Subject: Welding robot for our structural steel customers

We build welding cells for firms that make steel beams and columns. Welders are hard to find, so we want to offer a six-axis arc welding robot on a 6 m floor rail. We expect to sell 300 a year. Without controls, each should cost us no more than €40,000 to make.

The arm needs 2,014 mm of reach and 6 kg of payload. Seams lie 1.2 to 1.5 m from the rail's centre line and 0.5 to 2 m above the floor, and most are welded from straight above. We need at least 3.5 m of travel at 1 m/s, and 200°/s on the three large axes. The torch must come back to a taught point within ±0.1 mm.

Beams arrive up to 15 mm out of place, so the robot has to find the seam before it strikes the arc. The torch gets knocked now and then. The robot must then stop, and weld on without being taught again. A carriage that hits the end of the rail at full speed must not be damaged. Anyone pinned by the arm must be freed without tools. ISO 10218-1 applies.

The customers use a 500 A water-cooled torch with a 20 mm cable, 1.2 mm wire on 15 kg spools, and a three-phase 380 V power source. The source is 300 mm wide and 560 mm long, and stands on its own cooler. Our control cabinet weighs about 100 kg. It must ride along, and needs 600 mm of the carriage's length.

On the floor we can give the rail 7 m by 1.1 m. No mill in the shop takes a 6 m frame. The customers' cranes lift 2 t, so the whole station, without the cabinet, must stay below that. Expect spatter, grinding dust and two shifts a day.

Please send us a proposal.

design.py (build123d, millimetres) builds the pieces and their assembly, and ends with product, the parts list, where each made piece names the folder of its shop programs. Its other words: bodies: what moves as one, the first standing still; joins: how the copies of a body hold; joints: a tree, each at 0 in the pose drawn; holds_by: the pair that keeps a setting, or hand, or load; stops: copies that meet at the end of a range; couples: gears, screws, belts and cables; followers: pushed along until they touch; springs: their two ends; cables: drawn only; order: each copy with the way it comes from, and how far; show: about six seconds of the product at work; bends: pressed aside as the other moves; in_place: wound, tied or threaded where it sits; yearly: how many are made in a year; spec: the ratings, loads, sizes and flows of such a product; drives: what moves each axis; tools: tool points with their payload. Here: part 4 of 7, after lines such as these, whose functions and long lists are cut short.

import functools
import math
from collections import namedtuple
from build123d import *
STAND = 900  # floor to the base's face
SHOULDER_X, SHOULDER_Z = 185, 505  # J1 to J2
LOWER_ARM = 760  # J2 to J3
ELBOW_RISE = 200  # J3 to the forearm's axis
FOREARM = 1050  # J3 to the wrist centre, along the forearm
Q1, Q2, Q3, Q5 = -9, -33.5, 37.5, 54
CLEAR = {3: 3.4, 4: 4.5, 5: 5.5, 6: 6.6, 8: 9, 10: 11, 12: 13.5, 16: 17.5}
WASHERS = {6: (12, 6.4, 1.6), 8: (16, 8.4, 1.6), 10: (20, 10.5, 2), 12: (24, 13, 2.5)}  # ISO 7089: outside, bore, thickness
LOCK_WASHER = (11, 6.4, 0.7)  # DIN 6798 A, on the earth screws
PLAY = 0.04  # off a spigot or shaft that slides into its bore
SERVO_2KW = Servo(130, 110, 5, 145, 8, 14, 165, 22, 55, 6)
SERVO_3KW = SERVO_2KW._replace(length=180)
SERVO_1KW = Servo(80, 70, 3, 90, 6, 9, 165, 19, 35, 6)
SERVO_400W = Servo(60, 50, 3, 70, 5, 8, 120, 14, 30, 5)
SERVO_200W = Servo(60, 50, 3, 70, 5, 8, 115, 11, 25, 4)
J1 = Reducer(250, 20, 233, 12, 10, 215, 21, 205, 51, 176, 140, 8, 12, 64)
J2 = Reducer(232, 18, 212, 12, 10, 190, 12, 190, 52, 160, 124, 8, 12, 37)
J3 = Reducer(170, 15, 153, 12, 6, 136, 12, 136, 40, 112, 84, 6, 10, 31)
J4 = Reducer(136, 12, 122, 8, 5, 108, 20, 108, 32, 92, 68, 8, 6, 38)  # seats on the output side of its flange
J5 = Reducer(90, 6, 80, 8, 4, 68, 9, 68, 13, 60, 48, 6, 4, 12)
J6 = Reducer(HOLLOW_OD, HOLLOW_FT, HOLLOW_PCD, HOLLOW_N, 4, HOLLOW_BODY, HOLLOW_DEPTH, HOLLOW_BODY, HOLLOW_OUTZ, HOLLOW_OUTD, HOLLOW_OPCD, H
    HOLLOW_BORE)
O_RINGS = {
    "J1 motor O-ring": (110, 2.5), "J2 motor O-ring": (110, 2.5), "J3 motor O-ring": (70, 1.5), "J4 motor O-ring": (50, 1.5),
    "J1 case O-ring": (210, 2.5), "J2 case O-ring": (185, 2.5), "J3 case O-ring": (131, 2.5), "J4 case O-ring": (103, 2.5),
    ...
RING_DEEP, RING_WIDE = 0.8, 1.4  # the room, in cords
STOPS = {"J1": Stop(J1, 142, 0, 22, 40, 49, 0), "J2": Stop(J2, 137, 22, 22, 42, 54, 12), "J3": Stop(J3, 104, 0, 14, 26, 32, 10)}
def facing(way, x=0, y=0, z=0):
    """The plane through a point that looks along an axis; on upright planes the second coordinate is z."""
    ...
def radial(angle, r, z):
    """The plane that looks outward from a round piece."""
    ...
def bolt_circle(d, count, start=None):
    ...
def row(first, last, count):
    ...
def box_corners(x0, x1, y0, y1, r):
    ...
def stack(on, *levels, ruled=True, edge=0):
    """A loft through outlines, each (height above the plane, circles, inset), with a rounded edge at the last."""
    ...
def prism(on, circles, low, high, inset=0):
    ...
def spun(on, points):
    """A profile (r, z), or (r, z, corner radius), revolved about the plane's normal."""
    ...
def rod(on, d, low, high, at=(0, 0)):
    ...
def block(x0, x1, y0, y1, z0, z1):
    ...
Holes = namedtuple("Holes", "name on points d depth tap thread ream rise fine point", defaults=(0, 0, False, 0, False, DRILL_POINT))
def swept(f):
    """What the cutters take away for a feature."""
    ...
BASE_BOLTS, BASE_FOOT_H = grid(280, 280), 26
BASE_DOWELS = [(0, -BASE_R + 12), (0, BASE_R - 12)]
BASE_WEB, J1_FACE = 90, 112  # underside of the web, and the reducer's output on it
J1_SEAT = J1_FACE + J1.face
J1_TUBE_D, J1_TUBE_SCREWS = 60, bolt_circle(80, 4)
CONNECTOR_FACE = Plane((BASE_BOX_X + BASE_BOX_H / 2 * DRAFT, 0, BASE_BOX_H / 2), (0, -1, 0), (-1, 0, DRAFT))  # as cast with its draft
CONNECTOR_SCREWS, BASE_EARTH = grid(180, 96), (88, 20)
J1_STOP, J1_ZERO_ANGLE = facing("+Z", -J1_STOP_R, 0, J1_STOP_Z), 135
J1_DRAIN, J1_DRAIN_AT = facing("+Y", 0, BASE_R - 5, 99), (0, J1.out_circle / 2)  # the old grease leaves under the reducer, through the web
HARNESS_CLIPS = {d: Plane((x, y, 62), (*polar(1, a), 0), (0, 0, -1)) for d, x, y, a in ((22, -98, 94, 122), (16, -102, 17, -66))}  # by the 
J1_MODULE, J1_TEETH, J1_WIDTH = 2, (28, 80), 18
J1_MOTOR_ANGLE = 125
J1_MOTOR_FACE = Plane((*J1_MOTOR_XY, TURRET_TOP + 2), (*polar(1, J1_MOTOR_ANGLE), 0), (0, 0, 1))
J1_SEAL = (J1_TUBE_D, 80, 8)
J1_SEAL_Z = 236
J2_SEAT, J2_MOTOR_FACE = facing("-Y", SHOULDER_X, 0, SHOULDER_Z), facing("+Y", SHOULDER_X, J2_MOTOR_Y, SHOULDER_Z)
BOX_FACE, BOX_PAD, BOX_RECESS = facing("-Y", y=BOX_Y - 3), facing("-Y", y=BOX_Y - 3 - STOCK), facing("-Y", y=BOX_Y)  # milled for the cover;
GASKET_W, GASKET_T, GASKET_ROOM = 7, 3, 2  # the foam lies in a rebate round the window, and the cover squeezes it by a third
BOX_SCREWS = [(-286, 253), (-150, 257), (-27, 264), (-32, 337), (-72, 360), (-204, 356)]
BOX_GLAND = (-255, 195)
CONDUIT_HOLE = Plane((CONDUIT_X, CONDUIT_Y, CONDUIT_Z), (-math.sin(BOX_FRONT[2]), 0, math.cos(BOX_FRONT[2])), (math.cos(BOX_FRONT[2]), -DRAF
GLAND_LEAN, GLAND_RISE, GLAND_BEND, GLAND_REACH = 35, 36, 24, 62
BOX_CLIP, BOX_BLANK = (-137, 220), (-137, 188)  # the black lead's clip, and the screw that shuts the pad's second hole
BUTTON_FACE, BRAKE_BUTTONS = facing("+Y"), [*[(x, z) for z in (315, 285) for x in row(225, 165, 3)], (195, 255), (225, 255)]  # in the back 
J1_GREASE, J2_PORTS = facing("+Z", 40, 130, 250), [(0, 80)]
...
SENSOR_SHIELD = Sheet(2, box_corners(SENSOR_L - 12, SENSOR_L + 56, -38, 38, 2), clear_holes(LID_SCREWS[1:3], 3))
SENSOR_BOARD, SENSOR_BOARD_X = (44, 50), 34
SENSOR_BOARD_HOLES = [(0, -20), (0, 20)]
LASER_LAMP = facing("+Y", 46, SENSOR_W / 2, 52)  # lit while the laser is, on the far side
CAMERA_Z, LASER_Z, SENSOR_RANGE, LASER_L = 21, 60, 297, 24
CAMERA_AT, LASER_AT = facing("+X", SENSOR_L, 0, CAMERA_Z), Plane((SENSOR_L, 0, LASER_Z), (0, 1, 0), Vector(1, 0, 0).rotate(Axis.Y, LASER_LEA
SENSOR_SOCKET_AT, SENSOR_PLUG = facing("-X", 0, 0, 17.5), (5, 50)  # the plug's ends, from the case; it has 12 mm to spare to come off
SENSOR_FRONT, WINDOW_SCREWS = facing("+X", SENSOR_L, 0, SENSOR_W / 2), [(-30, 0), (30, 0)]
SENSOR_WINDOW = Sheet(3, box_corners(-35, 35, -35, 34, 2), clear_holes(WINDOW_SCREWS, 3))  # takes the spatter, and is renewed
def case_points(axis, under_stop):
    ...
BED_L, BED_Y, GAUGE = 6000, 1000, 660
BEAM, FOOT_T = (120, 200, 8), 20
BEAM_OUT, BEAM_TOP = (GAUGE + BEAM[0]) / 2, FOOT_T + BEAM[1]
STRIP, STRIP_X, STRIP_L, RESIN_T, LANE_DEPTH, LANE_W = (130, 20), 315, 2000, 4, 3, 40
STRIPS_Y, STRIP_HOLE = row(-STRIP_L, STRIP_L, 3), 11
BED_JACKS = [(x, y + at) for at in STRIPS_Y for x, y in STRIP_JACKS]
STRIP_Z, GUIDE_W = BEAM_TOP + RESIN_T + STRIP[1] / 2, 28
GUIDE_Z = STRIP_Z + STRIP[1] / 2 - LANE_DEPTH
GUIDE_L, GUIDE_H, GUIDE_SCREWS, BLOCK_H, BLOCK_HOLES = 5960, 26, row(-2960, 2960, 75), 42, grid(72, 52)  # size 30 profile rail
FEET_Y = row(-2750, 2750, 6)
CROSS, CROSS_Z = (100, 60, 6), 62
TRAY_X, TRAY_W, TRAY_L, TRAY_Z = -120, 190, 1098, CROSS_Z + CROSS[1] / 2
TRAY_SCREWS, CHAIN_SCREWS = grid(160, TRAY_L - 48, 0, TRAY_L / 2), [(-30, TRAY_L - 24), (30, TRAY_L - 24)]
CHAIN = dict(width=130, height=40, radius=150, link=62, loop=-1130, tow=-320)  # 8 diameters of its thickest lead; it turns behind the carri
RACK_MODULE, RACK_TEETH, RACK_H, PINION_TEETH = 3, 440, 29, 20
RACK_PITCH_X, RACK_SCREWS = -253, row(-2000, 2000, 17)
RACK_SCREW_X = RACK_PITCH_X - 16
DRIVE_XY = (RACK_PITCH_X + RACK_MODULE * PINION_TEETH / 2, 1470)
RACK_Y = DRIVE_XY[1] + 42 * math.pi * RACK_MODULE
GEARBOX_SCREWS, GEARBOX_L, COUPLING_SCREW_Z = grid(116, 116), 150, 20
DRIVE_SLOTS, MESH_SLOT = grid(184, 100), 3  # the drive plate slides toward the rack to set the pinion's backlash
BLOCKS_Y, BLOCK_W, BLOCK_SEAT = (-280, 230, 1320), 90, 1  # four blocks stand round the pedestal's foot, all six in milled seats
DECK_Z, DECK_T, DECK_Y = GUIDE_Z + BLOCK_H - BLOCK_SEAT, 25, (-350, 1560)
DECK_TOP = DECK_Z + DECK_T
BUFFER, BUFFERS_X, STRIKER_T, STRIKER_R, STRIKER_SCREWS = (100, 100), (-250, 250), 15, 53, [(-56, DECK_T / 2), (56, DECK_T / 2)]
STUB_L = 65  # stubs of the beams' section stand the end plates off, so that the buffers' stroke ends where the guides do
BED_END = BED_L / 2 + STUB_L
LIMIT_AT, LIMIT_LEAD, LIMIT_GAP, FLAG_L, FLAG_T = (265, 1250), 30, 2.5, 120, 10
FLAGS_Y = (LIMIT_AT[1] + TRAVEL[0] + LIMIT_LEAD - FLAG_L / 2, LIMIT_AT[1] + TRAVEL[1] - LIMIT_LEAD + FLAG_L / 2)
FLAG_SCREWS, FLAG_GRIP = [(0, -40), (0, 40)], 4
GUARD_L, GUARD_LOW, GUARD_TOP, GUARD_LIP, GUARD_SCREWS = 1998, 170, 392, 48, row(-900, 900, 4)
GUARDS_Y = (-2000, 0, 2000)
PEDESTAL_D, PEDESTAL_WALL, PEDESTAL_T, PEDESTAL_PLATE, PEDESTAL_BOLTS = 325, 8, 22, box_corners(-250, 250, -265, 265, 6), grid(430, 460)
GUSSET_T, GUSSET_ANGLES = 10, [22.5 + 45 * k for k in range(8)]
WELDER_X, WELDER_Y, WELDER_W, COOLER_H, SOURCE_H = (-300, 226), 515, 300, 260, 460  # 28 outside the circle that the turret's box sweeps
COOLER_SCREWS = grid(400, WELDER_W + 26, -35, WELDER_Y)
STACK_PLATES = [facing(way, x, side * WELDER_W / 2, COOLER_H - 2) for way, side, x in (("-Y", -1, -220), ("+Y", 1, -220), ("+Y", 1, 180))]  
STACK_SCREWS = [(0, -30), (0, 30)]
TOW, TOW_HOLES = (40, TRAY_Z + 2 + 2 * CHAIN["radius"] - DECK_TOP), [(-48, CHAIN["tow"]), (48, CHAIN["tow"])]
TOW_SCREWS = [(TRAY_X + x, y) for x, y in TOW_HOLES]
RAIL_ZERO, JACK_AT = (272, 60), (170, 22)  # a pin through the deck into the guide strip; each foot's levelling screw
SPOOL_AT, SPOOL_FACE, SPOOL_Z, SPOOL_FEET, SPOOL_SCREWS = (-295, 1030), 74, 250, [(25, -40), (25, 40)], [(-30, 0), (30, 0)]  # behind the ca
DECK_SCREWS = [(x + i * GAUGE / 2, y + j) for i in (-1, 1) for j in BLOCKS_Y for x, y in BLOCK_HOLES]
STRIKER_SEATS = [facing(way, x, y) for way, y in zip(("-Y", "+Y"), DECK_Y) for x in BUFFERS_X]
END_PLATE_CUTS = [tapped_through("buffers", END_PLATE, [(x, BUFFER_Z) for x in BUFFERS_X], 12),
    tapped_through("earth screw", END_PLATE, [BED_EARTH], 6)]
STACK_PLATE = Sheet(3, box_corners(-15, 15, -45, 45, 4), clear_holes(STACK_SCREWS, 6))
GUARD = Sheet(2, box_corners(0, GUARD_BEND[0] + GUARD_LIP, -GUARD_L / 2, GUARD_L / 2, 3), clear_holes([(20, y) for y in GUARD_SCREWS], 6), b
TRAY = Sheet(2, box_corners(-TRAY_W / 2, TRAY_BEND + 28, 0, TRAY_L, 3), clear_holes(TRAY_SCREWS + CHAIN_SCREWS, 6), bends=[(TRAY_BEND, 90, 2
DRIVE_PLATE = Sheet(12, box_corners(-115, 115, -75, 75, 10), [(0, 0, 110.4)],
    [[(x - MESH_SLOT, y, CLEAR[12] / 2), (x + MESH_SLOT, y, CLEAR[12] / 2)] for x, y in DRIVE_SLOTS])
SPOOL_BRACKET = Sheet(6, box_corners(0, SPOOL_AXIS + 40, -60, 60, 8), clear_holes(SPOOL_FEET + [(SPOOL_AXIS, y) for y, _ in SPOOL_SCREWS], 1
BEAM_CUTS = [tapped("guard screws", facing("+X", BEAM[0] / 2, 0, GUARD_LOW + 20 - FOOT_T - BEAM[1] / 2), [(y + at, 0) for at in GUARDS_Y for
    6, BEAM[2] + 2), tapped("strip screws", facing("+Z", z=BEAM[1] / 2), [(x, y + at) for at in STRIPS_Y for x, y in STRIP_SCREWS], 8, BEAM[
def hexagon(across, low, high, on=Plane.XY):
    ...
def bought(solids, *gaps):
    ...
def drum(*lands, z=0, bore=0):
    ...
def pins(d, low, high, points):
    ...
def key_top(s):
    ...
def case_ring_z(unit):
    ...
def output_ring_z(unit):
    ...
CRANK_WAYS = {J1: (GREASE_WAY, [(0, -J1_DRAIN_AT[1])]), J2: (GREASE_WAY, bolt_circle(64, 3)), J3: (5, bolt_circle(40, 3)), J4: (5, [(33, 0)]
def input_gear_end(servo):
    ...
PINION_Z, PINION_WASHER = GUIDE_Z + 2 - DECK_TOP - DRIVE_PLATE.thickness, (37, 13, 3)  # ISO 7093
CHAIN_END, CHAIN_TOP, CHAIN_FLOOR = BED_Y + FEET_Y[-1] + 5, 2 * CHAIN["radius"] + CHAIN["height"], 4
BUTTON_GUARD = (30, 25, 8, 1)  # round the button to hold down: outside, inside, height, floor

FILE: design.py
def make_standoff():
    return bought([drum((3, 3), z=-3), hexagon(5.5, 0, STANDOFF)], rod(Plane.XY, 3, 3, STANDOFF))


def make_feeder():
    """Its feet on z = 0, the wire leaving toward +x."""
    return bought([block(-70, 70, -47, 47, 0, 6), prism(facing("-Y"), box_corners(-76, 76, 4, 92, 10), -31, 31), rod(facing("+X", z=-SHELF_Z), 34, 70, FEEDER_OUTLET),
        rod(facing("+Y", -5, 0, 52), 62, 30, 135), *pins(22, 90, 108, [(-30, 0), (55, 0)])], pins(CLEAR[6], 0, 6, FEEDER_SCREWS),
        rod(facing("+X", z=-SHELF_Z), TORCH_CABLE_D, FEEDER_OUTLET - CABLE_PIN_GRIP, FEEDER_OUTLET), rod(CABLE_PIN_SCREW, 6, -10, 1))


def make_cable_pin():
    """The set screw enters its groove."""
    d = TORCH_CABLE_D - PLAY
    return bought(drum((d, CABLE_PIN_GRIP - 13.5), (d - 2, 7), (d, 20), bore=GAS_BORE))


def make_boot_band():
    (z, width, thick), r = BOOT_BAND, BOOT_OUTSIDE[0][0] - 0.1
    worm = facing("+X", 0, r + 4.5, z + width / 2)
    return bought([tube(2 * (r + thick), 2 * r, width, z), rod(worm, 8.6, -9, 9), hexagon(7, 9, 14, worm)])


def make_knock_switch():
    return bought([drum((8, SWITCH_REACH + 8), z=-SWITCH_REACH), hexagon(12, 0.2, 4)])


def make_cable_socket():  # the swivel's stem, which is crimped on the cable, is drawn as one with its body
    """Its pin clocks the neck."""
    length, ports = PLUG_X - SOCKET_X, [((0, 0), O_RINGS["Gas O-ring"]), *[(p, O_RINGS["Water O-ring"]) for p in WATER_PORTS]]
    return bought([drum(SWIVEL, (PLUG_D - PLAY, length), z=-SWIVEL[1]), rod(Plane.XY, 3, length - 1, length + 4, SOCKET_PIN)],
        [rod(Plane.XY, bore, 2 if p in WATER_PORTS else -SWIVEL[1], length, p) for p, (bore, _) in ports],
        [rod(Plane.XY, bore + 2 * cord + 0.2, length - RING_DEEP * cord, length, p) for p, (bore, cord) in ports],
        rod(radial(0, 0, SOCKET_SCREW.origin.Z + CAP_X - SOCKET_X), 4.1, 11.5, 15))


NECK_TANGENT = NECK_R * math.tan(math.radians(NECK_ANGLE / 2))


def along_neck(d, start, end, above=0):
    """A round section from start, along the tool, to end, from the corner of the bend."""
    with BuildPart() as run:
        with BuildLine(Plane.XZ) as path:
            straight = Line((start, 0), (BEND_X - NECK_TANGENT, 0))
            bend = JernArc(straight @ 1, (1, 0), NECK_R, -NECK_ANGLE)
            add(Edge.make_line(bend @ 1, bend @ 1 + (bend % 1) * (end - NECK_TANGENT)))
        with BuildSketch(Plane.YZ.offset(start)):
            with Locations((0, above)):
                Circle(d / 2)
        sweep(path=path.wire())
    return run.part


def make_torch_neck():  # conductor, insulation and outer tube are drawn as one
    plug, taper = facing("+X", PLUG_X), NUT_X + NECK_NUT.outer[-1][1]
    root = plug * drum((PLUG_D - PLAY, CARRIER_END + 1 - PLUG_X), (32, 7), (PLUG_D - 0.4, taper - CARRIER_END - 8), (PLUG_D - 0.4, NECK_D, NECK_ROOT - taper))
    collar = NECK_TIP * drum((NECK_D, 27, 5), (27, 10), (NECK_D, 14), (NECK_D + 2, NECK_END - NOZZLE_Z - 14), z=NOZZLE_Z - 15)  # its flared end holds the nozzle seat
    water = [way for _, z in WATER_PORTS for above in [math.copysign(WATER_OFFSET, z)] for way in (along_neck(WATER_BORE, CARRIER_END, HOLDER_Z - 1, above),
        stack(plug, (0, [(0, z, WATER_BORE / 2)], 0), (CARRIER_END - PLUG_X, [(0, above, WATER_BORE / 2)], 0)))]
    return bought([root, along_neck(NECK_D, NECK_ROOT, NECK_END), collar], along_neck(GAS_BORE, PLUG_X, NECK_END), *water,
        NECK_TIP * tube(NECK_D + 1, 2 * WATER_OFFSET - 1, 4, HOLDER_Z - 4), NECK_TIP * rod(Plane.XY, HOLDER_THREAD[0], HOLDER_Z - 1, NECK_END),
        NECK_TIP * rod(Plane.XY, HOLDER_THREAD[0] + 0.6, NECK_END - 3, NECK_END), rod(plug, 3.05, 0, 5, SOCKET_PIN))


def make_nozzle_seat():
    return bought(drum((NOZZLE_THREAD[0], 14), z=NOZZLE_Z, bore=NECK_D))


def make_neck_nut():
    return turned(NECK_NUT)


def make_contact_tip():
    return bought(drum((8, 8), (10, 18), (10, 6, 10), z=70, bore=1.3))


def make_camera():
    return bought(drum((24, 30), (16, SENSOR_WALL - 0.5), z=-30 - SENSOR_WALL), rod(Plane.XY, 12, -1.5, 0))


def make_line_laser():
    return bought(drum((12, LASER_L), z=-1 - LASER_L), rod(Plane.XY, 7, -2, 0))


def make_sensor_socket():
    return bought([drum((16, 9), (12, 13), z=-9), hexagon(19, 0, 4)], rod(Plane.XY, 9, 5, 13))


def make_sensor_plug():
    start, end = SENSOR_PLUG
    return bought(drum((15, 12), (14, 20), (14, 9, end - start - 32), z=start), rod(Plane.XY, 12, start, 13))


# The power source and its cooler: origin under the middle of the width, fronts toward +x
SOURCE_SIDE = [(WELDER_X[0], 0, 0), (WELDER_X[1], 0, 0), (WELDER_X[1], 290, 0), (WELDER_X[1] - 40, SOURCE_H - 30, 0), (WELDER_X[0], SOURCE_H - 30, 0)]
SOURCE_FRONT = [(WELDER_X[0] - 5, 5, 5), (WELDER_X[1] + 30, 15, 15), (WELDER_X[1] + 30, 290, 15), (WELDER_X[1] - 30, SOURCE_H - 22, 22),
    (WELDER_X[0] - 5, SOURCE_H - 8, 8)]
SOURCE_PANEL = Plane((WELDER_X[1] + 14, 0, 372), (0, 1, 0), Vector(1, 0, 0).rotate(Axis.Y, -19))
SOURCE_BAYS = [box_corners(-128, -66, 40, 240, 12), box_corners(-48, 62, 30, 262, 10), box_corners(80, 128, 40, 240, 12)]
SOURCE_GRIP = box_corners(WELDER_X[1] + 8, WELDER_X[1] + 34, 56, 240, 8)  # a hand hole in each front post of the frame
SOURCE_BEZEL = box_corners(-130, 130, -72, 72, 34)


def across_welder(circles, inset=0):
    return prism(facing("-Y"), circles, inset - WELDER_W / 2, WELDER_W / 2 - inset)


def source_display():
    return prism(SOURCE_PANEL, box_corners(-122, 122, -64, 64, 26), -10, 0)


def source_bays():
    return [prism(facing("+X"), bay, WELDER_X[1], WELDER_X[1] + 50) for bay in SOURCE_BAYS]


def stack_holes(k, z=0):
    """The tapped holes for the stack plates: k is 0 in the cooler, and 1 in the power source."""
    return [Holes("stack screw", Plane(on.origin - (0, 0, z), on.x_dir, on.z_dir), [STACK_SCREWS[k]], 5, 14, 6, 12) for on in STACK_PLATES]


def make_source_case():
    ribs = [block(WELDER_X[1], WELDER_X[1] + 40, y - 4, y + 4, 40, 252) for y in row(-36, 50, 6)]
    sockets = [rod(facing("+X"), 36, WELDER_X[1], WELDER_X[1] + 26, (y, z)) for y in (-97, 104) for z in (80, 190)]
    return bought([across_welder(SOURCE_SIDE), *ribs, *sockets], *map(swept, stack_holes(1, COOLER_H)))


def make_source_frame():
    shell = stack(facing("-Y"), *[(way * (WELDER_W / 2 - step), SOURCE_FRONT, inset) for way in (-1, 1) for step, inset in ((0, 4), (10, 0))[::-way]])
    top = box_corners(WELDER_X[0] + 5, WELDER_X[1] - 30, 10 - WELDER_W / 2, WELDER_W / 2 - 10, 50)
    crown = stack(Plane.XY, (SOURCE_H - 2, top, 0), (SOURCE_H + 24, top, 40))
    eyes = [facing("-Y", x, 0, SOURCE_H + 46) * Solid.make_torus(20, 5) for x in (50, -200)]
    grips = [prism(facing("-Y"), SOURCE_GRIP, way * 100, way * WELDER_W) for way in (-1, 1)]
    return bought([*shell.cut(across_welder(SOURCE_SIDE), *source_bays(), *grips).solids(), crown, *eyes],
                  prism(SOURCE_PANEL, box_corners(-122, 122, -64, 64, 26), -10, 40), prism(SOURCE_PANEL, SOURCE_BEZEL, -2, 40))


def make_source_panel():
    """The display and its knobs lie in a dark bezel, whose brow is the hinge of the visor."""
    bezel = stack(SOURCE_PANEL, (-2, SOURCE_BEZEL, 0), (14, SOURCE_BEZEL, 2), edge=3).cut(prism(SOURCE_PANEL, SOURCE_BEZEL, 0, 20, 12))
    brow = stack(SOURCE_PANEL, (8, box_corners(-104, 104, 54, 72, 8), 0), (24, box_corners(-104, 104, 54, 72, 8), 2), edge=4)
    return bought([source_display(), bezel, brow, *[rod(SOURCE_PANEL, 30, 0, 14, (x, -38)) for x in (-70, 70)]],
        prism(SOURCE_PANEL, box_corners(-85, 85, 0, 52, 4), -1.5, 1))


def make_cooler_case():
    feet = [block(x - 30, x + 30, -WELDER_W / 2 - 25, WELDER_W / 2 + 25, 0, 4) for x, _ in COOLER_SCREWS[:2]]
    couplings = [rod(facing("+X"), 18, WELDER_X[1], WELDER_X[1] + 40, (y, 40)) for y in (-36, 4)]
    louvres = [block(WELDER_X[1], WELDER_X[1] + 12, 24, 128, z, z + 4) for z in row(26, 62, 4)]
    return bought([block(*WELDER_X, -WELDER_W / 2, WELDER_W / 2, 0, COOLER_H - 12), *feet, *couplings, *louvres],
        pins(CLEAR[8], 0, 4, [(x, y - WELDER_Y) for x, y in COOLER_SCREWS]), *map(swept, stack_holes(0)))


def make_cooler_frame():
    return bought(across_welder(box_corners(WELDER_X[0], WELDER_X[1] + 42, 0, COOLER_H, 8)), block(WELDER_X[0] - 1, WELDER_X[1], -200, 200, -1, COOLER_H - 12),
                  prism(facing("+X"), box_corners(-62, 135, 20, COOLER_H - 14, 10), WELDER_X[1], WELDER_X[1] + 50))


def make_cooler_bottle():
    return bought([spun(Plane.XY, [(0, 62), (11, 62), (11, 90), (46, 96, 12), (46, 222, 14), (30, 231), (30, 235), (33, 235), (33, 256, 3), (27, 256), (27, 254), (0, 254)]),
        block(-50, -30, -20, 20, 120, 200)])


# ================================================================ where each copy sits
WORLD = Location()
BASE = Pos(0, 0, STAND)
TURRET = BASE * Rot(0, 0, Q1)
ARM = TURRET * Pos(SHOULDER_X, 0, SHOULDER_Z) * Rot(0, Q2, 0)
ELBOW = ARM * Pos(0, 0, LOWER_ARM) * Rot(0, Q3, 0)
FORE = ELBOW * Pos(0, 0, ELBOW_RISE)
WRIST = FORE * Pos(FOREARM, 0, 0) * Rot(0, Q5, 0)
FLIP = Rot(180, 0, 0)


def on(frame, plane):
    return frame * plane.location


def at(place, points=((0, 0),), z=0, turn=Location()):
    return [place * Pos(x, y, z) * turn for x, y in points]


def case_screws(place, unit):
    return at(place, bolt_circle(unit.circle, unit.count), *((-unit.thick, FLIP) if unit is J4 else (unit.thick,)))


def output_screws(place, unit, grip):
    return at(place, bolt_circle(unit.out_circle, unit.out_count), unit.face + grip)


def pressed_ring(place, name, z=0, points=((0, 0),)):
    """An O-ring that lies under the face at z."""
    return at(place, points, z - RING_DEEP * O_RINGS[name][1] / 2)


def motor_screws(place, servo):
    return at(place, bolt_circle(servo.circle, 4), -servo.flange, FLIP)


def along_tool(x):
    return on(WRIST, facing("+X", x))


BED_SIDES = [Pos(0, BED_Y, 0), Pos(0, BED_Y, 0) * Rot(0, 0, 180)]
BED_ENDS = [side * facing("+Y", y=BED_END).location for side in BED_SIDES[::-1]]
BEAM_TOPS = [side * Pos(GAUGE / 2, 0, BEAM_TOP) for side in BED_SIDES]
GUIDES = [Pos(way * GAUGE / 2, BED_Y, GUIDE_Z) for way in (1, -1)]
FLAGS, STRIKERS = [Pos(LIMIT_AT[0], y, STRIP_Z + STRIP[1] / 2) for y in FLAGS_Y], [on(Pos(0, 0, DECK_Z), seat) for seat in STRIKER_SEATS]
GUARDS = [on(side, Plane((BEAM_OUT + GUARD.thickness, y, GUARD_LOW), (0, 0, 1), (-1, 0, 0))) for side in BED_SIDES for y in GUARDS_Y]
TRAYS = [Pos(TRAY_X, BED_Y + y + 1, TRAY_Z) for y in FEET_Y[:-1]]
RACK, CHAIN_AT = Pos(RACK_PITCH_X, RACK_Y, GUIDE_Z), Pos(TRAY_X, 0, TRAY_Z + TRAY.thickness)
ON_DECK, GEARBOX, SPOOL_STAND = Pos(0, 0, DECK_TOP), Pos(*DRIVE_XY, DECK_TOP + DRIVE_PLATE.thickness), Pos(*SPOOL_AT, DECK_TOP)
FEET = [side * Pos(BEAM_OUT - BEAM[0], y, 0) for side in BED_SIDES for y in FEET_Y]
SPOOL = SPOOL_STAND * facing("-X", SPOOL_FACE, 0, SPOOL_Z).location
COOLER, SOURCE = Pos(0, WELDER_Y, DECK_TOP), Pos(0, WELDER_Y, DECK_TOP + COOLER_H)
PLATE = on(BASE, CONNECTOR_FACE)
RAIL_MOTOR, J1_MOTOR = GEARBOX * Pos(0, 0, GEARBOX_L) * Rot(0, 0, 45) * FLIP, on(TURRET, J1_MOTOR_FACE) * FLIP
J2_MOTOR, J3_MOTOR = on(TURRET, J2_MOTOR_FACE) * FLIP * Rot(0, 0, -90), on(ELBOW, J3_MOTOR_FACE) * FLIP * Rot(0, 0, 90)
BACK = on(FORE, facing("-X", ELBOW_REAR))
J4_MOTOR = on(FORE, facing("+X", ELBOW_REAR - GEAR_COVER.thickness, 0, -J4_OFFSET)) * Rot(0, 0, -90)
WRIST_MOTOR = {axis: on(FORE, cheek(axis, FORK_FLOOR, WRIST_MOTOR_X[axis], WRIST_MOTOR_Z)) for axis in SIDE}
J5_AXIS, J6_PINION = on(FORE, cheek("J5", 0)), on(WRIST, Plane((0, 0, 0), (1, 0, 0), (0, 1, 0)))
J6_RING = along_tool(0) * Rot(0, 0, RING_GEAR_TURN)
PIVOT_AT = on(FORE, cheek("J6", FORK_FLOOR)) * FLIP
J1_CASE, J1_OUT = (on(frame, facing("-Z", z=J1_SEAT)) for frame in (TURRET, BASE))
J2_CASE, J2_OUT = on(TURRET, J2_SEAT), on(ARM, facing("-Y"))
J3_CASE, J3_OUT = on(ELBOW, J3_SEAT), on(ARM * Pos(0, 0, LOWER_ARM), J3_SEAT)
J4_CASE = on(FORE, facing("+X", J4_SEAT_X))
J5_CASE, J5_OUT = on(WRIST, facing("-Y", y=J5_SEAT_Y)), on(FORE, cheek("J5", -J5_SEAT_Y))
J6_CASE = along_tool(J6_SEAT_X)
J6_UNIT = J6_CASE * Rot(0, 0, 180 / J6.count)
J1_INPUT, J4_INPUT = J1_CASE * Rot(0, 0, -J1_MOTOR_ANGLE - 180 / J1_TEETH[1]), J4_CASE * Rot(0, 0, 180 / J4_TEETH[1])
J1_WHEEL, J4_WHEEL = J1_INPUT * Pos(0, 0, J1_SLEEVE[1]) * FLIP, J4_INPUT * Pos(0, 0, J4_SLEEVE[1]) * FLIP
BOX, CONDUIT_GLAND = on(TURRET, BOX_FACE), on(TURRET, CONDUIT_HOLE) * Rot(0, 0, GLAND_LEAN)
FEEDER_SHELF = on(FORE, Plane((ELBOW_REAR - GEAR_COVER.thickness, 0, 0), (0, 0, -1), (-1, 0, 0)))
FEEDER = on(FEEDER_SHELF, FEEDER_SEAT)
BRACKET = on(WRIST, Plane((BRACKET_X, 0, 0), (0, 0, -1), (1, 0, 0)))
SENSOR = BRACKET * past_bend(SENSOR_BRACKET, *SENSOR_BEND) * Pos(SENSOR_AT, 0, BRACKET_T)
SENSOR_PCB = SENSOR * Pos(SENSOR_BOARD_X, 0, SENSOR_FLOOR)
CLIPS = {40: [on(ARM, pad) for pad in ARM_CLIPS],
    35: [*[on(ELBOW, pad) for pad in ELBOW_CLIPS], on(FORE, cheek("J5", FORK_OUT + COVER_H, *COVER_CLIP)) * Rot(0, 0, 90), on(ARM, CONDUIT_POST.offset(CONDUIT_POST_L))],
    10: at(on(TURRET, BOX_PAD), [BOX_CLIP], 0, Rot(0, 0, 90)), **{d: [on(BASE, pad)] for d, pad in HARNESS_CLIPS.items()}}
EARTHS = {"bed": at(BED_ENDS[1], [BED_EARTH], 0, FLIP * Rot(0, 0, 180))[0], "deck": at(ON_DECK, [DECK_EARTH])[0],
    "base": at(PLATE, [BASE_EARTH], CONNECTOR_PLATE.thickness, Rot(0, 0, -90))[0]}
STACKS = [on(COOLER, plate) for plate in STACK_PLATES]
TIP, CAP_AT, WRIST_BEARING_AT = WRIST * NECK_TIP, along_tool(CAP_X), at(PIVOT_AT, z=FORK_FLOOR - WRIST_W)
PULLEY_AT, PLUGS_DOWN = Pos(0, 0, PULLEY_Y - FORK_FLOOR), Rot(0, 0, 180)


def belt_place(axis):
    return on(FORE, cheek(axis, PULLEY_Y + 13)) * Rot(0, 0, math.degrees(math.atan2(WRIST_MOTOR_Z, SIDE[axis] * (FOREARM - WRIST_MOTOR_X[axis]))))


def stop_places(axis, case):
    """A reducer's case screws, and the sector that the longer of them hold."""
    stop = STOPS[axis]
    return {f"{axis} case screw": at(case, case_points(axis, False), stop.unit.thick), f"{axis} stop": at(case, z=stop.unit.thick),
        f"{axis} stop screw": at(case, case_points(axis, True), stop.unit.thick + stop.thick)}


def set_screw(place, r, z):
    return [on(place, radial(0, r, z))]


def pulley_screws(place, top, d):
    """One bears on the key's top, and one on the shaft of diameter d."""
    return [on(place, radial(a, r + 5, PULLEY_SCREW_Z)) for a, r in ((0, top), (90, d / 2))]


PULLEY_SEAT = (PULLEY_KEY.shaft / 2 - PULLEY_KEY.seat + PULLEY_KEY.key, WRIST_SHAFT_D - PLAY)

PLACES = {
    "bed": {
        "Foot": FEET,
        "Levelling screw": [p for foot in FEET for p in at(foot, [JACK_AT], 50)],
        "Levelling nut": [p for foot in FEET for p in at(foot, [JACK_AT], FOOT_T)],
        "Beam": [side * Pos(GAUGE / 2, 0, FOOT_T + BEAM[1] / 2) for side in BED_SIDES],
        "Foot gusset": [on(side, facing("-Y", BEAM_OUT, y + dy + GUSSET_T / 2, FOOT_T)) for side in BED_SIDES for y in FEET_Y for dy in (-65, 65)],
        "Cross member": [Pos(0, BED_Y + y, CROSS_Z) for y in FEET_Y],
        "Strip resin": BEAM_TOPS,
        "Guide strip": [Pos(STRIP_X, BED_Y + y, STRIP_Z) for y in STRIPS_Y],
        "Rack strip": [Pos(-STRIP_X, BED_Y + y, STRIP_Z) for y in STRIPS_Y],
        "Strip jack": [p for top in BEAM_TOPS for p in at(top, BED_JACKS, STRIP[1])],
        "Strip washer": [p for top in BEAM_TOPS for p in at(top, BEAM_CUTS[1].points, RESIN_T + STRIP[1])],
        "Strip screw": [p for top in BEAM_TOPS for p in at(top, BEAM_CUTS[1].points, RESIN_T + STRIP[1] + WASHERS[8][2])],
        "Limit flag": FLAGS,
        "Flag screw": [p for flag in FLAGS for p in at(flag, FLAG_SCREWS, FLAG_GRIP)],
        "Buffer stub": [Pos(x * GAUGE / 2, BED_Y + y * (BED_L + STUB_L) / 2, FOOT_T + BEAM[1] / 2) for y in (-1, 1) for x in (1, -1)],
        "End plate": BED_ENDS,
        "Buffer": [p for end in BED_ENDS for p in at(end, END_PLATE_CUTS[0].points, 0, FLIP)],
        "Bed earth lug": [EARTHS["bed"]],
        "Bed lock washer": at(EARTHS["bed"], z=1),
        "Bed earth screw": at(EARTHS["bed"], z=1 + LOCK_WASHER[2]),
        "Guide rail": GUIDES,
        "Guide screw": [p for guide in GUIDES for p in at(guide, [(0, y) for y in GUIDE_SCREWS], GUIDE_H - 12)],
        "Rack": [RACK],
        "Rack screw": at(RACK, [(RACK_SCREW_X - RACK_PITCH_X, y) for y in RACK_SCREWS], RACK_H - 9),
        "Chain tray": TRAYS,
        "Tray screw": [p for tray in TRAYS for p in at(tray, TRAY_SCREWS, TRAY.thickness)],
        "Drag chain": [CHAIN_AT],
        "Chain screw": at(TRAYS[-1], CHAIN_SCREWS, TRAY.thickness + CHAIN_FLOOR),
        "Guard": GUARDS,
        "Guard screw": [p for guard in GUARDS for p in at(guard, [hole[:2] for hole in GUARD.holes], 0, FLIP)],
    },
    "carriage": {
        "Guide block": [Pos(way * GAUGE / 2, y, GUIDE_Z) for way in (1, -1) for y in BLOCKS_Y],
        "Deck": [Pos(0, 0, DECK_Z)],
        "Deck screw": at(ON_DECK, DECK_SCREWS),
        "Striker": STRIKERS,
        "Striker screw": [p for striker in STRIKERS for p in at(striker, STRIKER_SCREWS, STRIKER_T)],
        "Limit switch": [Pos(*LIMIT_AT, STRIP_Z + STRIP[1] / 2 + FLAG_T + LIMIT_GAP)],
        "Limit switch nut": at(ON_DECK, [LIMIT_AT]),
        "Tow bracket": [Pos(TRAY_X, CHAIN["tow"], DECK_TOP + TOW[1] / 2)],
        "Spool bracket": [SPOOL_STAND],
        "Spool bracket screw": at(SPOOL_STAND, SPOOL_FEET, SPOOL_BRACKET.thickness),
        "Spool holder": [SPOOL],
        "Spool holder screw": at(SPOOL, SPOOL_SCREWS, -SPOOL_BRACKET.thickness, FLIP),
        "Earth lug": [EARTHS["deck"], EARTHS["base"]],
        "Earth lock washer": [EARTHS[name] * Pos(0, 0, 1) for name in ("deck", "base")],
        "Earth screw": [EARTHS[name] * Pos(0, 0, 1 + LOCK_WASHER[2]) for name in ("deck", "base")],
        "Drag chain loop": [CHAIN_AT],
        "Tow screw": at(ON_DECK, TOW_SCREWS, TOW[1] + CHAIN_FLOOR),
        "Rail gearbox case": [GEARBOX],
        "Gearbox screw": at(GEARBOX, GEARBOX_SCREWS, 14),
        "Drive plate": at(ON_DECK, [DRIVE_XY]),
        "Drive plate washer": at(GEARBOX, DRIVE_SLOTS),
        "Drive plate screw": at(GEARBOX, DRIVE_SLOTS, WASHERS[12][2]),
        "Rail motor case": [RAIL_MOTOR],
        "Rail motor screw": motor_screws(RAIL_MOTOR, SERVO_2KW),
        "Pedestal foot": at(ON_DECK, z=PEDESTAL_T, turn=FLIP),
        "Pedestal tube": at(ON_DECK, z=PEDESTAL_T),
        "Pedestal top": at(BASE, z=-PEDESTAL_T),
        "Pedestal gusset": [on(end * Pos(0, 0, PEDESTAL_T) * Rot(0, 0, a), facing("-Y", PEDESTAL_D / 2, GUSSET_T / 2)) for end in (ON_DECK, BASE * FLIP)
            for a in GUSSET_ANGLES],
        "Pedestal bolt": at(ON_DECK, PEDESTAL_BOLTS, PEDESTAL_T),
        "Cooler case": [COOLER],
        "Cooler frame": [COOLER],
        "Cooler bottle": [COOLER * Pos(WELDER_X[1] + 50, 55, -12)],
        "Cooler screw": at(ON_DECK, COOLER_SCREWS, 4),
        "Power source case": [SOURCE],
        "Power source frame": [SOURCE],
        "Power source panel": [SOURCE],
        "Stack plate": STACKS,
        "Stack screw": [p for plate in STACKS for p in at(plate, STACK_SCREWS, STACK_PLATE.thickness)],
        "Base": [BASE],
        "Base dowel": at(BASE, BASE_DOWELS[:1], -12),
        "Diamond dowel": at(BASE, BASE_DOWELS[1:], -14),
        "Base bolt": at(BASE, BASE_BOLTS, BASE_FOOT_H),
        "J1 stop pin": [on(BASE, J1_STOP)],
        "J1 stop sleeve": [on(BASE, J1_STOP)],
        "Base drain plug": [on(BASE, J1_DRAIN)],
        "Power harness clip": CLIPS[22],
        "Signal harness clip": CLIPS[16],
        "Harness clip screw": [CLIPS[d][0] * Pos(0, 0, 2) for d in HARNESS_CLIPS],
        "Connector plate": [PLATE],
        "Connector plate screw": at(PLATE, CONNECTOR_SCREWS, CONNECTOR_PLATE.thickness),
        "Base connector": at(PLATE, [POWER_AT], CONNECTOR_PLATE.thickness),
        "Signal connector": at(PLATE, [SIGNAL_AT], CONNECTOR_PLATE.thickness),
        "Power hood": at(PLATE, [POWER_AT], CONNECTOR_PLATE.thickness),
        "Signal hood": at(PLATE, [SIGNAL_AT], CONNECTOR_PLATE.thickness),
        "Connector screw": at(PLATE, CONNECTOR_HOLES, CONNECTOR_PLATE.thickness + 4),
        "J1 reducer carrier": [J1_OUT],
        "J1 output O-ring": at(J1_OUT, z=output_ring_z(J1)),
        "J1 drain O-ring": pressed_ring(J1_OUT, "J1 drain O-ring", J1.face, CRANK_WAYS[J1][1]),
        "J1 output screw": output_screws(J1_OUT, J1, J1_FACE - BASE_WEB),
        "J1 cable tube": at(BASE, z=BASE_WEB),
        "Harness bush": [BASE * Pos(0, 0, BASE_WEB + J1_TUBE.inner[0][1]) * FLIP, BASE * Pos(0, 0, BASE_WEB + J1_TUBE.inner[-1][1])],
        "J1 tube screw": at(BASE, J1_TUBE_SCREWS, BASE_WEB - 6, FLIP),
    },
    "rail pinion": {"Rail gearbox output": [GEARBOX], "Rack pinion": at(GEARBOX, z=PINION_Z), "Pinion washer": at(GEARBOX, z=PINION_Z, turn=FLIP),
                    "Pinion screw": at(GEARBOX, z=PINION_Z - PINION_WASHER[2], turn=FLIP)},
    "rail rotor": {"Rail motor rotor": [RAIL_MOTOR], "Rail gearbox input": [RAIL_MOTOR],
        "Coupling screw": set_screw(RAIL_MOTOR, key_top(SERVO_2KW) + 6, COUPLING_SCREW_Z)},
    "turret": {
        "Turret": [TURRET],
        "J1 seal": at(TURRET, z=J1_SEAL_Z + J1_SEAL[2], turn=FLIP),
        "J1 reducer case": [J1_CASE],
        "J1 case O-ring": at(J1_CASE, z=case_ring_z(J1)),
        "J1 case screw": case_screws(J1_CASE, J1),
        "J1 motor case": [J1_MOTOR],
        "J1 motor O-ring": pressed_ring(J1_MOTOR * FLIP, "J1 motor O-ring"),
        "J1 motor screw": motor_screws(J1_MOTOR, SERVO_2KW),
        "J2 reducer case": [J2_CASE],
        "J2 case O-ring": at(J2_CASE, z=case_ring_z(J2)),
        **stop_places("J2", J2_CASE),
        "J2 motor case": [J2_MOTOR],
        "J2 motor O-ring": pressed_ring(J2_MOTOR * FLIP, "J2 motor O-ring"),
        "J2 motor screw": motor_screws(J2_MOTOR, SERVO_3KW),
        "Turret grease nipple": [on(TURRET, J1_GREASE), *at(on(TURRET, J2_MOTOR_FACE), J2_PORTS)],
        "Lead bush": [on(TURRET, LEAD_BUSH)],
        "Box gasket": at(BOX, z=-GASKET_ROOM),
        "Box cover": [BOX],
        "Box cover screw": at(BOX, BOX_SCREWS, BOX_COVER.thickness),
        "Box standoff": at(BOX, BOX_STANDOFFS, 0, FLIP),
        "Brake board": at(BOX, [BOX_BOARD_AT], -STANDOFF, FLIP),
        "Brake board screw": at(BOX, BOX_STANDOFFS, -STANDOFF - BOARD_T, FLIP),
        "Box gland": at(on(TURRET, BOX_RECESS), [BOX_GLAND]),
        "Box clip": CLIPS[10],
        "Box clip screw": at(CLIPS[10][0], z=2),
        "Box blanking screw": at(on(TURRET, BOX_PAD), [BOX_BLANK]),
        "Button guard": at(on(TURRET, BUTTON_FACE), BRAKE_BUTTONS[-1:]),
        "Brake button body": at(on(TURRET, BUTTON_FACE), BRAKE_BUTTONS[:-1]) + at(on(TURRET, BUTTON_FACE), BRAKE_BUTTONS[-1:], BUTTON_GUARD[3]),
        "Conduit gland": [CONDUIT_GLAND],
    },
    "J1 gear": {"J1 reducer input": [J1_INPUT], "J1 gear": [J1_WHEEL], "J1 gear screw": at(J1_WHEEL, J1_GEAR_CUTS[0].points, J1_WIDTH - 3)},
    "J1 rotor": {"J1 motor rotor": [J1_MOTOR], "J1 pinion": [J1_MOTOR],
        "J1 pinion screw": set_screw(J1_MOTOR, key_top(SERVO_2KW) + 6, J1_PINION_SCREW.origin.Z)},
    "J2 rotor": {"J2 motor rotor": [J2_MOTOR], "J2 reducer input": [J2_MOTOR], "J2 input screw": at(J2_MOTOR, z=input_gear_end(SERVO_3KW))},
    "lower arm": {
        "Lower arm": [ARM],
        **{f"{axis} stop {piece}": [on(ARM, seat)] for axis, seat in ARM_STOPS.items() for piece in ("pin", "sleeve")},
        "Arm drain plug": [on(ARM, port) for port in ARM_DRAINS],
        "Conduit post": [on(ARM, CONDUIT_POST)],
        "Conduit clip": CLIPS[35][3:],
        "Conduit clip screw": at(CLIPS[35][3], z=2),
        "J2 reducer carrier": [J2_OUT],
        "J2 output O-ring": pressed_ring(J2_OUT, "J2 output O-ring", J2.face),
        "J2 output washer": output_screws(J2_OUT, J2, ARM_WEB),
        "J2 output screw": output_screws(J2_OUT, J2, ARM_WEB + WASHERS[J2.out_screw][2]),
        "J3 reducer carrier": [J3_OUT],
        "J3 output O-ring": pressed_ring(J3_OUT, "J3 output O-ring", J3.face),
        "J3 output washer": output_screws(J3_OUT, J3, ARM_WEB),
        "J3 output screw": output_screws(J3_OUT, J3, ARM_WEB + WASHERS[J3.out_screw][2]),
        "Arm clip": CLIPS[40],
        "Arm clip screw": [clip * Pos(0, 0, 2) for clip in CLIPS[40]],
        "Arm plug": [on(ARM, facing("+Y", x, -102, z)) for x, z in ARM_PLUGS],
    },
    "elbow": {
        "Elbow housing": [ELBOW],
        "J3 reducer case": [J3_CASE],
        "J3 case O-ring": at(J3_CASE, z=case_ring_z(J3)),
        **stop_places("J3", J3_CASE),
        "J3 motor case": [J3_MOTOR],
        "J3 motor O-ring": pressed_ring(J3_MOTOR * FLIP, "J3 motor O-ring"),
        "J3 motor screw": motor_screws(J3_MOTOR, SERVO_1KW),
        "Elbow grease nipple": [*at(on(ELBOW, J3_MOTOR_FACE), J3_PORTS), *at(BACK, J4_PORTS, GEAR_COVER.thickness)],
        "Elbow plug": [on(ELBOW, ELBOW_PLUG)],
        "Wrist lead bush": [on(ELBOW, WRIST_LEAD_BUSH)],
        "Elbow clip": CLIPS[35][:2],
        "Elbow clip screw": [clip * Pos(0, 0, 2) for clip in CLIPS[35][:2]],
        "J4 reducer case": [J4_CASE],
        "J4 case O-ring": at(J4_CASE, z=case_ring_z(J4)),
        "J4 case screw": case_screws(J4_CASE, J4),
        "J4 bearing outer ring": [on(FORE, facing("+X", ELBOW_NOSE - J4_BEARING[2]))],
        "Gear cover": [BACK],
        "Gear cover dowel": at(BACK, GEAR_COVER_DOWELS[:1], -8),
        "Gear cover diamond dowel": at(BACK, GEAR_COVER_DOWELS[1:], -8, Rot(0, 0, -DOWEL_LINE)),
        "Gear cover screw": at(BACK, GEAR_COVER_SCREWS, GEAR_COVER.thickness),
        "J4 cable tube": at(BACK, z=GEAR_COVER.thickness, turn=FLIP),
        "J4 tube bush": at(BACK, z=GEAR_COVER.thickness - J4_TUBE_L - 2, turn=FLIP),
        "J4 motor case": [J4_MOTOR],
        "J4 motor O-ring": pressed_ring(J4_MOTOR * FLIP, "J4 motor O-ring"),
        "J4 motor screw": motor_screws(J4_MOTOR, SERVO_400W),
        "Feeder bracket": [FEEDER_SHELF],
        "Feeder bracket screw": at(BACK, FEEDER_BRACKET_SCREWS, GEAR_COVER.thickness + FEEDER_BRACKET.thickness),
        "Bracket grommet": at(FEEDER_SHELF, z=8),
        "Wire feeder": [FEEDER],
        "Cable pin": [on(FEEDER, facing("+X", FEEDER_OUTLET - CABLE_PIN_GRIP, 0, -SHELF_Z))],
        "Cable pin screw": [on(FEEDER, CABLE_PIN_SCREW.offset(2 - PLAY / 2))],
        "Feeder screw": at(FEEDER, FEEDER_SCREWS, 6),
    },
    "J3 rotor": {"J3 motor rotor": [J3_MOTOR], "J3 reducer input": [J3_MOTOR], "J3 input screw": at(J3_MOTOR, z=input_gear_end(SERVO_1KW))},
    "J4 gear": {"J4 reducer input": [J4_INPUT], "J4 gear": [J4_WHEEL], "J4 gear screw": at(J4_WHEEL, J4_GEAR_CUTS[0].points, J4_WIDTH - 3)},
    "J4 rotor": {"J4 motor rotor": [J4_MOTOR], "J4 pinion": [J4_MOTOR],
        "J4 pinion screw": set_screw(J4_MOTOR, key_top(SERVO_400W) + 5, J4_PINION_SCREW.origin.Z)},
    "forearm": {
        "Forearm": [FORE],
        "J4 reducer carrier": [J4_CASE],
        "J4 output O-ring": pressed_ring(J4_CASE, "J4 output O-ring", output_ring_z(J4)),
        "J4 output screw": at(J4_CASE, bolt_circle(J4.out_circle, J4.out_count), 7 - J4.back, FLIP),
        "J4 shaft": [on(FORE, facing("+X", J4_SHAFT_X))],
        "J4 drain plug": [on(on(FORE, facing("+X", J4_SHAFT_X)), J4_DRAIN)],
        "J4 lead bush": [on(FORE, facing("+X", J4_LEAD_BUSH_X))],
        "J4 bearing inner ring": [on(FORE, facing("+X", ELBOW_NOSE - J4_BEARING[2]))],
        "J4 seal": [on(FORE, facing("-X", J4_SHAFT_X + J4_SEAL[2]))],
        "Forearm washer": at(on(FORE, facing("+X", FOREARM_ROOT + FOREARM_WEB)), bolt_circle(J4.out_circle, J4.out_count)),
        "Forearm screw": at(on(FORE, facing("+X", FOREARM_ROOT + FOREARM_WEB)), bolt_circle(J4.out_circle, J4.out_count), WASHERS[6][2]),
        "J5 reducer output": [J5_OUT],
        "J5 output O-ring": at(J5_OUT, z=output_ring_z(J5)),
        "J5 bearing housing": [J5_AXIS],
        "J5 output screw": output_screws(J5_OUT, J5, J5_HOUSING_END - FORK_IN),
        "J5 shaft seal": at(J5_AXIS, z=J5_HOUSING_Y + WRIST_SEAL[2], turn=FLIP),
        "J5 bearing outer ring": at(J5_AXIS, z=J5_HOUSING_END - J5_BEARING[2]),
        "J6 shaft seal": at(PIVOT_AT, z=3),
        "Wrist pivot": [PIVOT_AT],
        "Pivot screw": at(PIVOT_AT, PIVOT_SCREWS, -6, FLIP),
        "J6 bearing outer ring": [PIVOT_AT * Pos(0, 0, z) for z in (-6, 14)],
        "Wrist bearing inner ring": WRIST_BEARING_AT,
        "Motor plate": list(WRIST_MOTOR.values()),
        "Motor plate screw": [p for place in WRIST_MOTOR.values() for p in at(place, MOTOR_PLATE_SCREWS, MOTOR_PLATE.thickness)],
        "J5 motor case": [WRIST_MOTOR["J5"] * PLUGS_DOWN],
        "J5 motor screw": motor_screws(WRIST_MOTOR["J5"], SERVO_200W),
        "J6 motor case": [WRIST_MOTOR["J6"] * PLUGS_DOWN],
        "J6 motor screw": motor_screws(WRIST_MOTOR["J6"], SERVO_400W),
        "J5 belt": [belt_place("J5")],
        "J6 belt": [belt_place("J6")],
        "Right cover": [on(FORE, cheek("J5", FORK_OUT, 0))],
        "Left cover": [on(FORE, cheek("J6", FORK_OUT, 0))],
        "Cover clip": CLIPS[35][2:3],
        "Cover clip screw": at(CLIPS[35][2], z=2),
        "Cover screw": [p for axis in SIDE for p in at(on(FORE, cheek(axis, FORK_OUT, 0)), cover_points(axis), 6)],
    },
    "J5 input": {"J5 reducer generator": [J5_OUT], "J5 shaft": [J5_AXIS], "J5 bearing inner ring": at(J5_AXIS, z=J5_HOUSING_END - J5_BEARING[2]),
        "J5 second bearing inner ring": at(J5_AXIS, z=J5_INNER_Y - J5_INNER_BEARING[2]),
        "J5 pulley": at(J5_AXIS, z=PULLEY_Y), "J5 pulley screw": pulley_screws(J5_AXIS * Pos(0, 0, PULLEY_Y), *PULLEY_SEAT), "J5 pulley key": [J5_AXIS],
        "Generator key": [J5_AXIS]},
    **{f"{axis} rotor": {f"{axis} motor rotor": [place], f"{axis} motor pulley": [place * PULLEY_AT],
        f"{axis} motor pulley screw": pulley_screws(place * PULLEY_AT, key_top(WRIST_SERVO[axis]), WRIST_SERVO[axis].shaft - PLAY / 2)}
        for axis, place in WRIST_MOTOR.items()},
    "wrist": {
        "Wrist body": [WRIST],
        "J5 reducer case": [J5_CASE],
        "J5 case screw": case_screws(J5_CASE, J5),
        "J5 case O-ring": at(J5_CASE, z=case_ring_z(J5)),
        "J5 second bearing outer ring": at(J5_AXIS, z=J5_INNER_Y - J5_INNER_BEARING[2]),
        "Wrist grease nipple": [on(WRIST, WRIST_GREASE)],
        "Wrist drain plug": [on(WRIST, WRIST_DRAIN)],
        "Wrist bearing outer ring": WRIST_BEARING_AT,
        "J6 seal": [along_tool(GEAR_FLOOR - J6_SEAL[2])],
        "J6 reducer case": [J6_UNIT],
        "J6 case O-ring": at(J6_CASE, z=case_ring_z(J6)),
        "J6 case screw": case_screws(J6_CASE, J6),
    },
    "J6 pinion": {"Mitre pinion": [J6_PINION], "Mitre pinion screw": set_screw(J6_PINION, WRIST_END_D / 2 - MITRE_KEY.seat + MITRE_KEY.key + 8, MITRE_SCREW_Z), "J6 shaft": [J6_PINION],
        "Mitre shim": at(J6_PINION, z=MITRE_END), "Mitre washer": at(J6_PINION, z=MITRE_FRONT, turn=FLIP),
        "Mitre end screw": at(J6_PINION, z=MITRE_FRONT - MITRE_WASHER[2], turn=FLIP),
        "J6 bearing inner ring": [PIVOT_AT * Pos(0, 0, z) for z in (-6, 14)], "J6 pulley": at(J6_PINION, z=PULLEY_Y),
        "J6 pulley screw": pulley_screws(J6_PINION * Pos(0, 0, PULLEY_Y), *PULLEY_SEAT), "J6 pulley key": [J6_PINION], "Mitre key": [J6_PINION]},
    "J6 input": {"J6 reducer generator": [J6_CASE * Rot(0, 0, 30)], "J6 input sleeve": [along_tool(J6_SLEEVE_X)],
        "J6 sleeve screw": at(along_tool(J6_SLEEVE_X), J6_INPUT_SCREWS, J6_SLEEVE_L - 8, FLIP), "Mitre ring gear": [J6_RING],
        "Ring gear screw": set_screw(J6_RING, J6_SLEEVE_D / 2 - DIMPLE + 5.7, MITRE_SCREW_Z)},

    "tool": {
        "J6 reducer output": [J6_UNIT],
        "Tool flange": [along_tool(FLANGE_X)],
        "J6 output screw": output_screws(J6_CASE, J6, OUTPUT_GRIP),
        "J6 cable tube": [along_tool(J6_TUBE_X)],
        "J6 tube bush": [along_tool(J6_TUBE_X - 2) * FLIP, along_tool(DISC_X + 2)],
        "Flange dowel": at(along_tool(DISC_X), [FLANGE_DOWEL], -10),
        "Insulating disc": [along_tool(DISC_X)],
        "Disc washer": at(along_tool(DISC_X), DISC_SCREWS, DISC_GRIP),
        "Disc screw": at(along_tool(DISC_X), DISC_SCREWS, DISC_GRIP + WASHERS[6][2]),
        "Flange set screw": [on(along_tool(DISC_X), radial(a, (MOUNT_D - PLAY) / 2 + 10, SET_SCREW_Z)) for a in FLANGE_SET_SCREWS],
        "Sensor bracket": [BRACKET],
        "Mount housing": [along_tool(MOUNT_X)],
        "Mount screw": at(along_tool(MOUNT_X), MOUNT_SCREWS, MOUNT_GRIP),
        "Knock switch": [on(along_tool(MOUNT_X), KNOCK_SWITCH)],
        "Mount dowel": at(along_tool(MOUNT_X), [MOUNT_DOWEL], -12),
        "Piston bush": at(CAP_AT, z=-CAP_SPIGOT - PISTON_BUSH[2]),
        "Mount spring": [along_tool(MOUNT_X + SPRING_Z)],
        "Mount cap": [CAP_AT],
        "Seat ball": [p for face in BALL_FACES for p in at(on(CAP_AT, face), BALL_PAIR, -0.5)],
        "Mount cap screw": at(CAP_AT, CAP_SCREWS, CAP_GRIP),
        "Mount boot": [CAP_AT],
        "Boot band": [CAP_AT],
        "Sensor case": [SENSOR],
        "Sensor screw": at(SENSOR, SENSOR_SCREWS, -BRACKET_T, FLIP),
        "Seam camera": [on(SENSOR, CAMERA_AT)],
        "Line laser": [on(SENSOR, LASER_AT)],
        "Laser lamp": [on(SENSOR, LASER_LAMP)],
        "Sensor socket": [on(SENSOR, SENSOR_SOCKET_AT)],
        "Sensor plug": [on(SENSOR, SENSOR_SOCKET_AT)],
        "Sensor window": [on(SENSOR, SENSOR_FRONT)],
        "Window screw": at(on(SENSOR, SENSOR_FRONT), WINDOW_SCREWS, SENSOR_WINDOW.thickness),
        "Sensor standoff": at(SENSOR_PCB, SENSOR_BOARD_HOLES),
        "Laser board": at(SENSOR_PCB, z=STANDOFF),
        "Laser board screw": at(SENSOR_PCB, SENSOR_BOARD_HOLES, STANDOFF + BOARD_T),
        "Sensor lid": at(SENSOR, z=SENSOR_W),
        "Sensor shield": at(SENSOR, z=SENSOR_W + SENSOR_LID.thickness),
        "Lid screw": at(SENSOR, LID_SCREWS[::3], SENSOR_W + SENSOR_LID.thickness),
        "Shield screw": at(SENSOR, LID_SCREWS[1:3], SENSOR_W + SENSOR_LID.thickness + SENSOR_SHIELD.thickness),
    },
    "piston": {"Mount piston": [CAP_AT]},
    "torch": {
        "Torch carrier": [CAP_AT],
        "Seat ring": [CAP_AT],
        "Mount pin": [on(CAP_AT, radial(a, CARRIER_D / 2, PIN_Z)) for a in SEAT_ANGLES],
        "Cable socket": [along_tool(SOCKET_X)],
        "Socket screw": [on(CAP_AT, SOCKET_SCREW.offset(-0.5))],
        "Gas O-ring": pressed_ring(along_tool(PLUG_X), "Gas O-ring"),
        "Water O-ring": pressed_ring(along_tool(PLUG_X), "Water O-ring", 0, WATER_PORTS),
        "Torch neck": [WRIST],
        "Neck nut": [along_tool(NUT_X)],
        "Tip holder": [TIP],
        "Contact tip": [TIP],
        "Nozzle seat": [TIP],
        "Spatter guard": at(TIP, z=NECK_END),
        "Nozzle": [TIP],
    },
}
WHERE = {name: places for body in PLACES.values() for name, places in body.items()}
WHERE["Brake button"] = WHERE["Brake button body"]  # each slides in its body

CAP, BUTTON, SET, HEXAGON = "ISO4762", "ISO7380", "ISO4026", "ISO4017"
